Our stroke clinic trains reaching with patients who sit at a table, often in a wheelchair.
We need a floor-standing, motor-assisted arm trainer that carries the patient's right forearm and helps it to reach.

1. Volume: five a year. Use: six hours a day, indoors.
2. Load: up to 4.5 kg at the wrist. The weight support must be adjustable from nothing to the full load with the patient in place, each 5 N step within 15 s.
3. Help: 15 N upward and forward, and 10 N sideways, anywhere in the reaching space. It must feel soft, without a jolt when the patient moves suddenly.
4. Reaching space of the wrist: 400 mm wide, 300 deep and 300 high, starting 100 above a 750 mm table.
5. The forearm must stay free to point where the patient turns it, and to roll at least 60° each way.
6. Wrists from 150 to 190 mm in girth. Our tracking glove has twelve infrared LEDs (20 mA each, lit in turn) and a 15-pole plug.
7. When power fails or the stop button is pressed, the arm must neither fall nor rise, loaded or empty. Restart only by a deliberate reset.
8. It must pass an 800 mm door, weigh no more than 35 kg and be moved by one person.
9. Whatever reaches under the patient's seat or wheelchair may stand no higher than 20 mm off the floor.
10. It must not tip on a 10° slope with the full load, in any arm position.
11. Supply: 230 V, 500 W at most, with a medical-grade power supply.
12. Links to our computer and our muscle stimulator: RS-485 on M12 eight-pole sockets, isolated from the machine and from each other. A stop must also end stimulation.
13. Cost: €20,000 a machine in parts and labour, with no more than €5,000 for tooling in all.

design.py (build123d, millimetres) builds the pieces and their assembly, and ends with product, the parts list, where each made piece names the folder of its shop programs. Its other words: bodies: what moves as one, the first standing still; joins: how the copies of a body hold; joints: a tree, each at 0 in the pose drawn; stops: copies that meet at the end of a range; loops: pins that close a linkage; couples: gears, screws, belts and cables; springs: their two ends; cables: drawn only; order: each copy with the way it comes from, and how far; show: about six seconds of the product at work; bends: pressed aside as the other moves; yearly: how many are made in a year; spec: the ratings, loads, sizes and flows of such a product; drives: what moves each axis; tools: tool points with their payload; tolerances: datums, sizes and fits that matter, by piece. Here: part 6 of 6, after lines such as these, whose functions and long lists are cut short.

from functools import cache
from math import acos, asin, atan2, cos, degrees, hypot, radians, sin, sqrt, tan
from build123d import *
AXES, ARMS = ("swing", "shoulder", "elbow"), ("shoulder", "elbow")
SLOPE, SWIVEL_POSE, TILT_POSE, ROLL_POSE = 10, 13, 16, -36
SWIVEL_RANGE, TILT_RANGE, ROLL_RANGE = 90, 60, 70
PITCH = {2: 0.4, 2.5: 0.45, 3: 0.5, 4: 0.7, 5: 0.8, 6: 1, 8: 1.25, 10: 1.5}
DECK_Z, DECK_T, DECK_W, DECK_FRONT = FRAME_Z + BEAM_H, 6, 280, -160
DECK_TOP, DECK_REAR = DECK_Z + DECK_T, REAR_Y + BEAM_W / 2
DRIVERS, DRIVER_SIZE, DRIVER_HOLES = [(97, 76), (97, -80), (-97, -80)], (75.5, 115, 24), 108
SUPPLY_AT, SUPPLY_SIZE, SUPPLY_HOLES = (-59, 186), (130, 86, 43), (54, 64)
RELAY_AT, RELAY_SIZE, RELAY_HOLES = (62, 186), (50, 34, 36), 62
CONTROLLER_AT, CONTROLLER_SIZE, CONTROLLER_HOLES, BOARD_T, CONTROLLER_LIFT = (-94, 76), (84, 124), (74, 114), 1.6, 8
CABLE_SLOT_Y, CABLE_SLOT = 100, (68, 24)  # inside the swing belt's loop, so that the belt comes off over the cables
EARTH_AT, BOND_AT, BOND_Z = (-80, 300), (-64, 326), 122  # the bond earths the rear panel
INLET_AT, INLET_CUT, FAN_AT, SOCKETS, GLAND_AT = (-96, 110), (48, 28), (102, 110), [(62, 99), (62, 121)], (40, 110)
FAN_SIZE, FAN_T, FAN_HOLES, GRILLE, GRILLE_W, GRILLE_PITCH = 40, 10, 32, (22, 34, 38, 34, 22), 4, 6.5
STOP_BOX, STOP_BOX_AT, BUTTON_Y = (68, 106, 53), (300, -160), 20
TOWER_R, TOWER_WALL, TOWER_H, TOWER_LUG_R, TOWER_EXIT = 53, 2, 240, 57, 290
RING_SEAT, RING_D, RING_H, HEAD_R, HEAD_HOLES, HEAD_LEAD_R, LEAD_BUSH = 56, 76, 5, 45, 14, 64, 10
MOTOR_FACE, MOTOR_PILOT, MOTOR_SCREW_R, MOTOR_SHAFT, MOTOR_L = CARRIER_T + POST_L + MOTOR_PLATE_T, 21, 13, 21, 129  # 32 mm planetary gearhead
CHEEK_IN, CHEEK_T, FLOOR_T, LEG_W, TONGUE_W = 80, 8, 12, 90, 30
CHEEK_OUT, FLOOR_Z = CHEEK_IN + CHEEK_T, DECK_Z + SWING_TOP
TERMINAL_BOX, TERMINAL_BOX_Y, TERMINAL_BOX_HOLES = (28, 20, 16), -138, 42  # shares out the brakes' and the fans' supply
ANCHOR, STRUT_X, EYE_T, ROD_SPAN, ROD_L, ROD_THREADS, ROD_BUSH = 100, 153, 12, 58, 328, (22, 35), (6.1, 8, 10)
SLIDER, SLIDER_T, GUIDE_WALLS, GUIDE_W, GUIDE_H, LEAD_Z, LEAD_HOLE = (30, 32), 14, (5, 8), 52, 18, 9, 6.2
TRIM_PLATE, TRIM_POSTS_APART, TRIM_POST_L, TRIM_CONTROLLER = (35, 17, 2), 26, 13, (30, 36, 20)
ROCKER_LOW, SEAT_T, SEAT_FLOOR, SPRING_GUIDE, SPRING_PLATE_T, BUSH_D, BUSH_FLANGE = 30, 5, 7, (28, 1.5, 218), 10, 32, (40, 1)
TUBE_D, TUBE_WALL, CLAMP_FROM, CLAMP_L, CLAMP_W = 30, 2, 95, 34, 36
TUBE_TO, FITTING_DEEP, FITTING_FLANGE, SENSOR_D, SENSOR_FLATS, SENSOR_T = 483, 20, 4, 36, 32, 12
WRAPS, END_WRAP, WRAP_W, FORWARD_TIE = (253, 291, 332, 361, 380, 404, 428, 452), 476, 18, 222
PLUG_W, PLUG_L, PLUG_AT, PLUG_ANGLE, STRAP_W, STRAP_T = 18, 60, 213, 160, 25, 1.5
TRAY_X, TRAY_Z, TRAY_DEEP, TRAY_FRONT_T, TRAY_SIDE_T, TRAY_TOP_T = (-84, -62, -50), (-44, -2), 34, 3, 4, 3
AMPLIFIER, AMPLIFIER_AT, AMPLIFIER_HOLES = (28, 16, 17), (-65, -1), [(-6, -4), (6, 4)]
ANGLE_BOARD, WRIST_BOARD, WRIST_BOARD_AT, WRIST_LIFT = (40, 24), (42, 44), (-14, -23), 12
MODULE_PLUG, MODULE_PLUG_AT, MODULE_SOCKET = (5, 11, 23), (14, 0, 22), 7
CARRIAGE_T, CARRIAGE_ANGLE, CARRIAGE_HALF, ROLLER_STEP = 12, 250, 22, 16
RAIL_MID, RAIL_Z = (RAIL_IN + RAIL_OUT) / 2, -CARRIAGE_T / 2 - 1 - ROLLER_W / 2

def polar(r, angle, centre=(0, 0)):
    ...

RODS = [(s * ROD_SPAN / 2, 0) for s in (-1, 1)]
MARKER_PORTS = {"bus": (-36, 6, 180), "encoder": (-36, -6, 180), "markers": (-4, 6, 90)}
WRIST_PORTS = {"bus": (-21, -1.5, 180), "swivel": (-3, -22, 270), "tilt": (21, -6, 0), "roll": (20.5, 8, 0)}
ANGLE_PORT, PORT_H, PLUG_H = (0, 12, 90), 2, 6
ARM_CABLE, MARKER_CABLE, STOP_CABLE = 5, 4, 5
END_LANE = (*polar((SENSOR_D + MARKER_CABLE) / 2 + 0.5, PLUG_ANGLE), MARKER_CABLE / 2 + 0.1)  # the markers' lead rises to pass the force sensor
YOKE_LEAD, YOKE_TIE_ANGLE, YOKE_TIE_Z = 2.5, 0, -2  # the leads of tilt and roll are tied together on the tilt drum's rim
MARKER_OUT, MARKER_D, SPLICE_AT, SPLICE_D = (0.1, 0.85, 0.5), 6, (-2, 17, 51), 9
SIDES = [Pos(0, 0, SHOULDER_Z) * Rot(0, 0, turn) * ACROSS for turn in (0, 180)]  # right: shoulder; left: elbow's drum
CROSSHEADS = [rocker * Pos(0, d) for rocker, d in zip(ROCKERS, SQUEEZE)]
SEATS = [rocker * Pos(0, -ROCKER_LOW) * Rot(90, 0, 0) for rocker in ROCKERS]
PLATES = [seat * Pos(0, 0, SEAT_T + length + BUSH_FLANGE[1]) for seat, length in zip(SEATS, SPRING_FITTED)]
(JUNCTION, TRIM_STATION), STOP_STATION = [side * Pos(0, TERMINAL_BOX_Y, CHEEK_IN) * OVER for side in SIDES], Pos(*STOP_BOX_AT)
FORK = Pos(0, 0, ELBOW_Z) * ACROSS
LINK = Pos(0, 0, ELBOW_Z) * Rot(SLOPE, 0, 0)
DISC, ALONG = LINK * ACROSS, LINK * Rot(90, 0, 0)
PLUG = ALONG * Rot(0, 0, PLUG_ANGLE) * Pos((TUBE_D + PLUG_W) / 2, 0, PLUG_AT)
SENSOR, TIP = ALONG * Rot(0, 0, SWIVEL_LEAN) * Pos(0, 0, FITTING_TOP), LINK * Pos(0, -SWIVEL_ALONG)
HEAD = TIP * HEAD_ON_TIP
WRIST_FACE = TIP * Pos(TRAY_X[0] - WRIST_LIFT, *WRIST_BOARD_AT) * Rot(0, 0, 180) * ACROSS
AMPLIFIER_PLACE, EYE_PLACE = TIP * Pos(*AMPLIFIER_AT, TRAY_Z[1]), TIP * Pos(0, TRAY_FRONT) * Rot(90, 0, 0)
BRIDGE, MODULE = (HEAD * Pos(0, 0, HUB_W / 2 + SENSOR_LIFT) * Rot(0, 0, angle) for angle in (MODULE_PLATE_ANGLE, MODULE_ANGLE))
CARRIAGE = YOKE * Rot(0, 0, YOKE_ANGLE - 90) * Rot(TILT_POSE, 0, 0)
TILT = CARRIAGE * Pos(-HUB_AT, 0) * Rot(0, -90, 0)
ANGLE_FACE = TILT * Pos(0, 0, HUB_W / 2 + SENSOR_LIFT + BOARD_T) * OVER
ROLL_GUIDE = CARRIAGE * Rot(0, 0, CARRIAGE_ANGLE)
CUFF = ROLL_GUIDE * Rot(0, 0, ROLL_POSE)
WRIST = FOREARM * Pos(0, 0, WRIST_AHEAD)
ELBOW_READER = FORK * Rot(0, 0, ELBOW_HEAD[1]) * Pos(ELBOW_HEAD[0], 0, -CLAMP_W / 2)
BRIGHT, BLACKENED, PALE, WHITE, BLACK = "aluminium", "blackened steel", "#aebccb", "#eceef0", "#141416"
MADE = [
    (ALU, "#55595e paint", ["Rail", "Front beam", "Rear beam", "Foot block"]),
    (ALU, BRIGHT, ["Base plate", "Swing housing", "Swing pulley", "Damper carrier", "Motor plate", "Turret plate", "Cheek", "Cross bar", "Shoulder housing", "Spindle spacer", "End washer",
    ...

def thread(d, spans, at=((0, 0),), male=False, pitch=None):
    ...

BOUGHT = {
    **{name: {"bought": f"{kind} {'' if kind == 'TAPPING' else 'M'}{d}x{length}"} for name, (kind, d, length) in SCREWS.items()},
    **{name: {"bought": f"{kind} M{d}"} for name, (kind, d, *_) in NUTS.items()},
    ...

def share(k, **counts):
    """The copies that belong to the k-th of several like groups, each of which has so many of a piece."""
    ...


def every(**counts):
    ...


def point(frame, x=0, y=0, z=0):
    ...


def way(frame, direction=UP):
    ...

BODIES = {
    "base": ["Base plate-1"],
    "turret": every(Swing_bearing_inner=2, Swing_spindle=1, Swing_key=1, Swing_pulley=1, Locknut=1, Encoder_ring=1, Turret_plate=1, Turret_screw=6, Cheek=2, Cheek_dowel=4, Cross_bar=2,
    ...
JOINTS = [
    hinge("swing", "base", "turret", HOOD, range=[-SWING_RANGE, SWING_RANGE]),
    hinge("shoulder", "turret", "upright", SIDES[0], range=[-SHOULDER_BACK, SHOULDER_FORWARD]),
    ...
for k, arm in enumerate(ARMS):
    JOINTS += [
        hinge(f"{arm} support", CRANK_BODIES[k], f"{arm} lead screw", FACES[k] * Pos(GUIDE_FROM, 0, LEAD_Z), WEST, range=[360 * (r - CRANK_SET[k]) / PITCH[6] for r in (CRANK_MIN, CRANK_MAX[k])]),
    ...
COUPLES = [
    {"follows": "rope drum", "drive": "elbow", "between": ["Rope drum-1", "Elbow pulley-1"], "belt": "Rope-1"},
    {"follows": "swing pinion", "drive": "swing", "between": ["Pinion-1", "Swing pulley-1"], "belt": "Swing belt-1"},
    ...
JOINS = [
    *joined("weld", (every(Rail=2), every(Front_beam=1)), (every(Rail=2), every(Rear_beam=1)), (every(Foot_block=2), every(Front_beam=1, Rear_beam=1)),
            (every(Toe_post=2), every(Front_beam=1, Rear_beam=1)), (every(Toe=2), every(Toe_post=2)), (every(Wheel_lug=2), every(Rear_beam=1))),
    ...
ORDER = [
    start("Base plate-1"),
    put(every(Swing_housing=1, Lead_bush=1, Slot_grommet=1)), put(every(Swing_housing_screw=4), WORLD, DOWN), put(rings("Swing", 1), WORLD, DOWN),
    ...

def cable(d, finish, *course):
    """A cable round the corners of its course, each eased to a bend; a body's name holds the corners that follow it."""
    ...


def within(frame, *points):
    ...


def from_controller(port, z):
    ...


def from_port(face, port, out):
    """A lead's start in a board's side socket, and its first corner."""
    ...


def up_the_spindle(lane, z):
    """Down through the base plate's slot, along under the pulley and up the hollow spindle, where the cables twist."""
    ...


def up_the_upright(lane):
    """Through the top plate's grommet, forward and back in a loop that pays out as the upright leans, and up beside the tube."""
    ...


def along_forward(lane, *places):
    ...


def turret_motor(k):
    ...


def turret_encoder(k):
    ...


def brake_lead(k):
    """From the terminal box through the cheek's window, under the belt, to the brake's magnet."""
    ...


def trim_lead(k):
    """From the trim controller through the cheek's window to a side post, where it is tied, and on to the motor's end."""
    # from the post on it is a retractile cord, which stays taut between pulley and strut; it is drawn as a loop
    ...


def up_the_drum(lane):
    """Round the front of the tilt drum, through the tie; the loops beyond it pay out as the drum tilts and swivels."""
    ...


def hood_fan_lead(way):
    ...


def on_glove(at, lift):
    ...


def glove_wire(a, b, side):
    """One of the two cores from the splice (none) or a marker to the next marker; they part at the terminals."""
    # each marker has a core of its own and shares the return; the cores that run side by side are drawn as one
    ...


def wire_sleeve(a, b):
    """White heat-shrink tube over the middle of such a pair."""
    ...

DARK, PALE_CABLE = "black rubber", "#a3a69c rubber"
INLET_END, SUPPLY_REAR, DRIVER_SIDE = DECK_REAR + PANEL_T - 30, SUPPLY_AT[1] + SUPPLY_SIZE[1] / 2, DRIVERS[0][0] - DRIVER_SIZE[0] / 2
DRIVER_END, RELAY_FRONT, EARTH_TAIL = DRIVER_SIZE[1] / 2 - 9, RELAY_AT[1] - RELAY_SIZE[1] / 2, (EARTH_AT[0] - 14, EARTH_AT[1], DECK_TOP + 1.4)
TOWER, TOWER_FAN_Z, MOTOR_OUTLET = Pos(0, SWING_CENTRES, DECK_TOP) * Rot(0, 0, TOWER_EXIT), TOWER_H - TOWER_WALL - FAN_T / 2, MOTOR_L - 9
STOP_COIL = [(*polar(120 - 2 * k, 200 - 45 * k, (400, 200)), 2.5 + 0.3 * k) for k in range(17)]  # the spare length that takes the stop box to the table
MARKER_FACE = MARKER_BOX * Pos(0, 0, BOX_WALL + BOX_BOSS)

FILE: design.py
# Supply rails
#   230 V, 2.5 A: inlet with switch and two fuses -> power supply; the earth wire goes to a screw of its own on the base plate, and on to the supply. A bond wire earths the rear panel.
#   24 V, 21 A: power supply -> power relay's first contact -> three servo drivers, limited to 1.6 A (swing) and 5 A (shoulder, elbow), on 2.5 mm2 cores.
#   24 V, 2.7 A: power supply -> 4 A fuse on the controller board -> four fans, relay coil and 5 V converter; through the relay's third contact, two brakes (0.75 A each) and two trim motors (0.2 A each).
#   5 V, 1 A: controller board -> joint encoders, force amplifier, wrist board and marker board. 3.3 V, 0.3 A: a regulator on the controller board, for its four bus drivers and its watchdog.
# Loads
#   Swing, shoulder and elbow motor, each with its encoder: servo driver 1, 2 and 3, by one 6 mm cable each (2 x 1 mm2 and 4 signal cores).
#   Servo drivers: speed command, enable and fault line from the controller, by 4 mm cables.
#   Shoulder and elbow brake: fed by the relay's third contact, and each switched by a transistor of its own on the controller board, by the 4 mm turret cable (5 x 0.34 mm2),
#     the terminal box and 3 mm leads. Without current they hold. Reset powers the drivers and leaves the brakes on: the controller weighs the arm on the force sensor,
#     runs both cranks to within 3 N m of balance, lets the drives take the rest, and only then releases the brakes. To park, it brakes and runs the cranks to the empty cuff's mark.
#   Shoulder and elbow trim motor, each with its encoder: the trim controller, by 3 mm leads. That hangs on the relay's third contact and the joint bus, by a 4 mm cable.
#     It counts each crank's radius from the inner end of its slideway, and sets the support in any pose, braked or free.
#   Swing, shoulder and drum encoder: the controller's joint bus (RS-485), by 3 mm leads. Elbow encoder: the arm bus, through the marker board, by a 3 mm lead.
#   Force amplifier and wrist board: the controller's arm bus (RS-485), by the two grey cables. Marker board: the same bus, by the black cable. Force sensor: the amplifier, by its own lead.
#   Swivel module and the tilt's angle board: the wrist board's SPI inputs, by the thin loops. Roll read head: the arm bus, through the wrist board's terminal.
#   Twelve markers: the marker board's outputs, through the inline plug, the 4 mm lead and the splice on the glove.
#   Stop box, by a 5 mm cable of six cores: one break contact feeds relay coil, brakes and trim motors, the other lies in the drivers' enable line.
#     The relay holds itself through its second contact, so that only the reset button brings it back. A transistor in the coil's return drops it
#     when the controller's pulses to the watchdog end; the controller ends them when the load leaves the cuff or a joint runs too fast.
#   Fans: 24 V from the controller board; the hoods' two by the turret cable and the terminal box, where they unplug.
#   Computer and stimulator: the two insulated M12 sockets, each on a potted, isolated RS-485 module with a converter of its own (3.75 kV, 8 mm of creepage to the robot and to each other).
#     The stimulator's enable is an optocoupler, lit only while the relay is in, the stop contact shut and the controller permits: after a stop or the watchdog it needs Reset.
CABLES = [
    *[cable(2.8, colour, "base", (x, INLET_END, 114), (x, SUPPLY_REAR, 114)) for x, colour in ((-86, "#6b4226 plastic"), (-96, "#2a56b0 plastic"))],
    cable(2.8, "#9cc02c plastic", "base", (-110, INLET_END, 104), (-110, 316, 104), (-116, 300, 88), EARTH_TAIL),
    cable(2.8, "#9cc02c plastic", "base", EARTH_TAIL, (-107, 300, 89), (-107, 270, 104), (-106, SUPPLY_REAR, 104)),
    cable(2.8, "#9cc02c plastic", "base", (BOND_AT[0], BOND_AT[1] + 14, EARTH_TAIL[2]), (BOND_AT[0], DECK_REAR - 1.4, EARTH_TAIL[2]), (BOND_AT[0], DECK_REAR - 1.4, BOND_Z - 14)),
    cable(7, "#b3261e rubber", "base", (SUPPLY_AT[0] + SUPPLY_SIZE[0] / 2, 190, 98), (RELAY_AT[0] - RELAY_SIZE[0] / 2, 190, 98)),
    cable(7, "#b3261e rubber", "base", (78, RELAY_FRONT, 100), (78, DRIVERS[0][1] + DRIVER_END, 100)),
    cable(7, "#b3261e rubber", "base", (78, DRIVERS[0][1] - DRIVER_END, 100), (78, DRIVERS[1][1] + DRIVER_END, 100)),
    cable(7, "#b3261e rubber", "base", (DRIVER_SIDE, -78, 100), (-DRIVER_SIDE, -78, 100)),
    cable(3, "#b3261e rubber", *from_controller("supply", 120), (CONTROLLER_AT[0] - 25, SUPPLY_AT[1] - SUPPLY_SIZE[1] / 2, 120)),
    cable(4, DARK, *from_controller("relay", 132), (46, 131, 132), (46, 146, 116), (46, RELAY_FRONT, 116)),
    cable(3, DARK, *from_controller("fan", 133), (-104, 70, 133), (-100, 122, 128), (-40, 131, 128), (106, 131, 128), (106, 320, 128), (102, 332, 110), (102, DECK_REAR - FAN_T, 110)),
    cable(2.5, DARK, *from_controller("tower fan", 122), (-108, 62, 122), (-104, 120, 122), (-44, 134, 125),
          (24, 134, 125), *within(TOWER, (80, 0, 41), (46, 0, 41), (46, 0, TOWER_FAN_Z), (FAN_SIZE / 2 / cos(radians(TOWER_EXIT - 270)), 0, TOWER_FAN_Z))),
    *[cable(4, DARK, *from_controller(port, z), (x, 133, z), (x, 285, z), (at[0], 318, at[1]), (at[0], DECK_REAR - 12, at[1]))
      for port, at, x, z in zip(("computer", "stimulator"), SOCKETS, (100, 94), (123, 118))],
    cable(STOP_CABLE, DARK, *from_controller("stop", 132), (-40, 126, 132), (88, 126, 130), (88, 240, 130), (88, 300, GLAND_AT[1]), (70, 342, GLAND_AT[1]), (GLAND_AT[0], 352, GLAND_AT[1]),
          (GLAND_AT[0], DECK_REAR + 6, GLAND_AT[1]), (GLAND_AT[0], DECK_REAR + 70, GLAND_AT[1]), (60, DECK_REAR + 70, 2.5),
          (90, 300, 2.5), (200, 150, 2.5), *STOP_COIL[1:],  # under the rear beam and out between the toes
          (STOP_BOX_AT[0], 40, 12), (STOP_BOX_AT[0], -30, STOP_BOX[2] / 2), (STOP_BOX_AT[0], STOP_BOX_AT[1] + STOP_BOX[1] / 2 + 18, STOP_BOX[2] / 2)),
    cable(4, DARK, *from_controller("swing driver", 116), (-38, 120, 116), (14, 122, 116), (38, 119, 102), (DRIVER_SIDE, 119, 102)),
    cable(4, DARK, *from_controller("shoulder driver", 122), (-38, 116, 122), (70, 114, 122), (90, 70, 122), (90, 20, 122), (90, -4, 100), (90, DRIVERS[1][1] + DRIVER_END, 100)),
    cable(4, DARK, *from_controller("elbow driver", 114), (-70, 62, 114), (-70, 20, 114), (-76, -4, 100), (-76, DRIVERS[2][1] + DRIVER_END, 100)),
    cable(3, DARK, *from_controller("swing encoder", 113), (-36, 114, 113), (44, 114, 113), (50, 40, 113), (HEAD_LEAD_R, 0, 113), (HEAD_LEAD_R, 0, DECK_Z - 5), (HEAD_R + 6.5, 0, DECK_Z - 5)),
    cable(6, DARK, "base", *within(TOWER, (15, 0, MOTOR_FACE + MOTOR_OUTLET), (39, 0, MOTOR_FACE + MOTOR_OUTLET), (39, 0, 32), (80, 0, 30)), (20, 160, 114), (22, 108, 102), (DRIVER_SIDE, 108, 102)),
    *[turret_motor(k) for k in (0, 1)],
    *[turret_encoder(k) for k in (0, 1)],
    cable(4, DARK, *from_controller("turret", 127), (-20, 52, 132), *up_the_spindle(6, 132), (CHEEK_IN - 11, 0, 320), point(JUNCTION, 0, TERMINAL_BOX[1] / 2, 11)),
    *[brake_lead(k) for k in (0, 1)],
    cable(4, DARK, *from_controller("trim", 137), (0, 56, 137), (0, CABLE_SLOT_Y + 7, 137), (0, CABLE_SLOT_Y + 7, 19), (0, 0, 19), (0, 0, 66),
          "turret", (0, 0, FLOOR_Z + 80), (11 - CHEEK_IN, 0, 320), point(TRIM_STATION, 0, TRIM_CONTROLLER[1] / 2, 11)),
    *[trim_lead(k) for k in (0, 1)],
    *[hood_fan_lead(way) for way in (-1, 1)],
    cable(MARKER_CABLE, DARK, *from_controller("marker", 119), *up_the_spindle(3, 119), *up_the_upright(0), (-16, 68, 900), (-52, 104, 1010), (-46, 0, 1075),
          "forward link", point(LINK, -38, -28, 14), *from_port(MARKER_FACE, MARKER_PORTS["bus"], 34)[::-1]),
    cable(ARM_CABLE, PALE_CABLE, *from_controller("wrist", 129), *up_the_spindle(1, 129), *up_the_upright(1), (-18, 62, 900), (-58, 122, 1000), (-60, 8, 1050), (-4, -48, 1048),
          "forward link", (-2, -110, 1066), *along_forward(1, 198, 240, 446, 466), *within(TIP, (-16, 32, -24), (-60, 46, -25)), *from_port(WRIST_FACE, WRIST_PORTS["bus"], 30)[::-1]),
    cable(ARM_CABLE, PALE_CABLE, *from_controller("force", 124), *up_the_spindle(2, 124), *up_the_upright(2), (-18, 56, 900), (-62, 118, 1012), (-64, 4, 1060), (0, -52, 1055),
          "forward link", (4, -110, 1076), *along_forward(2, 198, 240, 446, 466), *within(TIP, (-10, 26, -30), (-44, 38, -10)),
          *within(AMPLIFIER_PLACE, (-6, 38, 7), (-6, AMPLIFIER[1] / 2, 7))),
    cable(2.5, PALE_CABLE, "forward link", *within(SENSOR, (-SENSOR_D / 2, 0, 2.5), (-SENSOR_D / 2 - 14, 0, 2.5)), *within(AMPLIFIER_PLACE, (8, 24, 7), (8, AMPLIFIER[1] / 2, 7))),
    cable(3, PALE_CABLE, "upright", *within(ELBOW_READER, (5.5, 0, 2.8), (30, 0, 2.8)), *within(FORK, (-10, -70, -15.2), (-40, -92, -24)),
          "forward link", point(LINK, -37, -44, -30), *from_port(MARKER_FACE, MARKER_PORTS["encoder"], 28)[::-1]),
    cable(3, DARK, "forward link", *from_port(MARKER_FACE, MARKER_PORTS["markers"], 30), *within(LINK, (-29, -170, 30)), point(PLUG, 0, -PLUG_W / 2, 6 - PLUG_L / 2)),
    cable(MARKER_CABLE, DARK, "forward link", *within(PLUG, (0, 0, PLUG_L / 2), (0, 0, PLUG_L / 2 + 20)), *along_forward(0, 278, 456, 464), *within(ALONG, (*END_LANE[:2], 472), (*END_LANE[:2], 491), (-10, 31, 501), (28, 30, 482), (44, -6, 462)),
          "cuff", *within(WRIST, (-18, 48, -24), (-8, 47, 20), (-3, 46, 44)), on_glove(SPLICE_AT, 8)),
    cable(1.6, PALE_CABLE, "forward link", *within(MODULE * Pos(*MODULE_PLUG_AT), (-1, 0, MODULE_PLUG[2]), (-1, 0, MODULE_PLUG[2] + 8)), *within(HEAD, (26, 6, 72), (20, 18, 36), (-14, 26, 26)),
          *within(TIP, (-48, 26, -18), (-70, 20, -62), (TRAY_X[0] - WRIST_LIFT - 3.6, 8, -62)), *from_port(WRIST_FACE, WRIST_PORTS["swivel"], 17)[::-1]),
    cable(YOKE_LEAD, DARK, "carriage", *from_port(ANGLE_FACE, ANGLE_PORT, 18), *within(TILT, (20, -54, 18), (38, -38, 2)), *up_the_drum(1),
          "forward link", *within(TIP, (-30, -44, -46), (-2, -40, -28), (-14, -34, -4), (-40, -32, -14), (-68, -50, -29)), *from_port(WRIST_FACE, WRIST_PORTS["tilt"], 15)[::-1]),
    cable(YOKE_LEAD, DARK, "carriage", *within(ROLL_GUIDE, (RAIL_MID, 0, CARRIAGE_T / 2 + 3), (RAIL_MID, 0, 20)), *within(CARRIAGE, (-60, -62, 10), (-88, -52, 9)), point(TILT, 26, -40, -3), *up_the_drum(0),
          "forward link", *within(TIP, (-32, -54, -52), (0, -54, -38), (-4, -50, -8), (-40, -46, -18), (-54, -36, 4), (-80, -48, 0)), *from_port(WRIST_FACE, WRIST_PORTS["roll"], 16)[::-1]),
    *[glove_wire(a, b, side) for side in (-1, 1) for a, b in ((None, 0), (None, 1), (0, 2), (1, 3), (2, 4), (2, 5), (3, 6), (4, 7), (5, 8), (6, 9), (1, 10), (10, 11))],
    *[wire_sleeve(a, b) for a, b in ((None, 0), (None, 1), (0, 2), (2, 5), (3, 6))],
    # the long tails of the ties that hold the harness
    cable(2, BLACK + " plastic", "forward link", point(ALONG, 0, -TUBE_D / 2 - 4, FORWARD_TIE), (18, -220, 908), (39, -220, 791)),
    cable(2, BLACK + " plastic", "forward link", point(ALONG, 0, -TUBE_D / 2 - 4, WRAPS[0]), (-10, -265, 1005), (2, -265, 855), (-2, -265, 812)),
    cable(2, BLACK + " plastic", "forward link", *within(ALONG, *[(*polar(TUBE_D / 2 + out, angle), WRAPS[5]) for out, angle in ((5.5, 150), (17, 172), (36, 188))])),
]

PIECES = {name: {"folder": name.lower().replace(" ", "_"), "material": material, "finish": finish} for material, finish, names in MADE for name in names}
PIECES["Tie rod"]["threads"] = thread(6, (0, -ROD_THREADS[0]), male=True) + thread(6, (-ROD_L, ROD_THREADS[1] - ROD_L), male=True)
PIECES["Crosshead"]["threads"] = [{"male": False, "d": 6, "pitch": PITCH[6], "from": [x, -10, 0], "to": [x, 10, 0]} for x, _ in RODS]
PIECES["Crank block"]["threads"] = [{"male": False, "d": 6, "pitch": PITCH[6], "from": [SLIDER[0] / 2, 0, LEAD_Z], "to": [-SLIDER[0] / 2, 0, LEAD_Z]}]

product = {
    "name": "Damper-driven arm rehabilitation robot",
    "yearly": 5,
    "pieces": {**PIECES, **BOUGHT},
    "bodies": BODIES,
    "joins": JOINS,
    "joints": JOINTS,
    "stops": [
        *[{"joint": "swivel", "at": s * SWIVEL_RANGE - SWIVEL_POSE, "between": ["Gimbal stop pin-1", "Gimbal head-1"]} for s in (-1, 1)],
        *[{"joint": "tilt", "at": s * TILT_RANGE - TILT_POSE, "between": ["Gimbal stop pin-2", "Tilt drum-1"]} for s in (-1, 1)],
        *[{"joint": "roll", "at": s * ROLL_RANGE - ROLL_POSE, "between": [f"Roll stop pin-{n}", "Carriage-1"]} for s, n in ((1, 1), (-1, 2))],
    ],
    "loops": [{"between": [f"{arm} strut", f"{arm} crank block"], "at": point(CROSSHEADS[k]), "axis": way(SIDES[k])} for k, arm in enumerate(ARMS)],
    "couples": COUPLES,
    "bends": [[brush, other] for brush in every(Top_brush=2, Hood_brush=2) for other in ("Upright tube-1", "Rope-1", "Tube clamp-1")],  # the rope runs inside the tube
    "springs": [{"copy": f"{arm.title()} spring-1", "from": [f"{arm} rocker", point(SEATS[k], z=SEAT_T)], "to": [f"{arm} strut", point(PLATES[k], z=-BUSH_FLANGE[1])]} for k, arm in enumerate(ARMS)],
    # 25.9 mN m/A x 79 x 0.7 x 5 is 7.16 N m/A. Shoulder and elbow: 3.2 A give 23 N m, and the drivers' limit of 5 A gives 35 N m; the swing's narrow belt gets 1.3 and 1.6 A.
    # At 23 N m the damper slips 4.6 rad/s and makes 21 W, which its fan takes away at a rise of 46 K;
    # the controller reads the oil's temperature from torque and slip, and eases off when it is hot.
    # The balancers carry links and payload, up to 48 N m at the shoulder and 31 N m at the elbow. The load hangs on the gimbal's centre, so they stay true however the forearm turns.
    # The drives help with 15 N at the force sensor; their reserve carries a load that the cranks have not yet followed.
    # The brakes sit on the load's side of the dampers and hold 9 x 5 = 45 N m; the springs lift an empty cuff with 30 N m at most.
    "drives": [{"joint": axis, "by": share(k, Gearmotor=1, Gearmotor_shaft=1), "rated": 23 if k else 9, "peak": 35 if k else 11, "speed": 60 if k else 90, "brake": k > 0,
                **({"with": "shoulder"} if axis == "elbow" else {})}
               for k, axis in enumerate(AXES)]
    # the springs pull along a lead screw with 1.4 kN at most, which takes 0.9 N m; 5 N more support takes 12 s
    + [{"joint": f"{arm} support", "by": share(k, Trim_motor=1, Trim_motor_shaft=1), "rated": 1.1, "peak": 1.3, "speed": 90} for k, arm in enumerate(ARMS)],
    "tools": [{"on": "Cuff shell-1", "at": point(CUFF), "payload_kg": 4.5}],
    # The dowel holes get their last pass of the reamer with both pieces screwed together.
    "tolerances": {"together": [["Turret plate", "Cheek"], ["Elbow pulley", "Link plate"], ["Tube socket", "Link plate"], ["Tube clamp", "Link hub"], ["Tube clamp", "Fork plate"],
                                ["Tube clamp", "Upright tube"]]},
    "cables": CABLES,
    "order": ORDER,
    "show": [
        {"move": {"shoulder": -14, "elbow": 4, "tilt": 6}, "seconds": 1},
        {"move": {"swing": -20, "shoulder": 12, "elbow": -14, "swivel": 20, "roll": 20}, "seconds": 1.4},
        {"move": {"elbow": -30, "tilt": -25, "roll": 85}, "seconds": 1},
        {"move": {"swing": 26, "shoulder": 4, "elbow": -8, "swivel": -30, "tilt": 0, "roll": -20}, "seconds": 1.6},
        {"move": {"swing": 0, "shoulder": 0, "elbow": 0, "swivel": 0, "roll": 0}, "seconds": 1.2},
    ],
    "spec": {"grams": 25000, "volts": 230, "watts": 500},  # the mass is an estimate
}
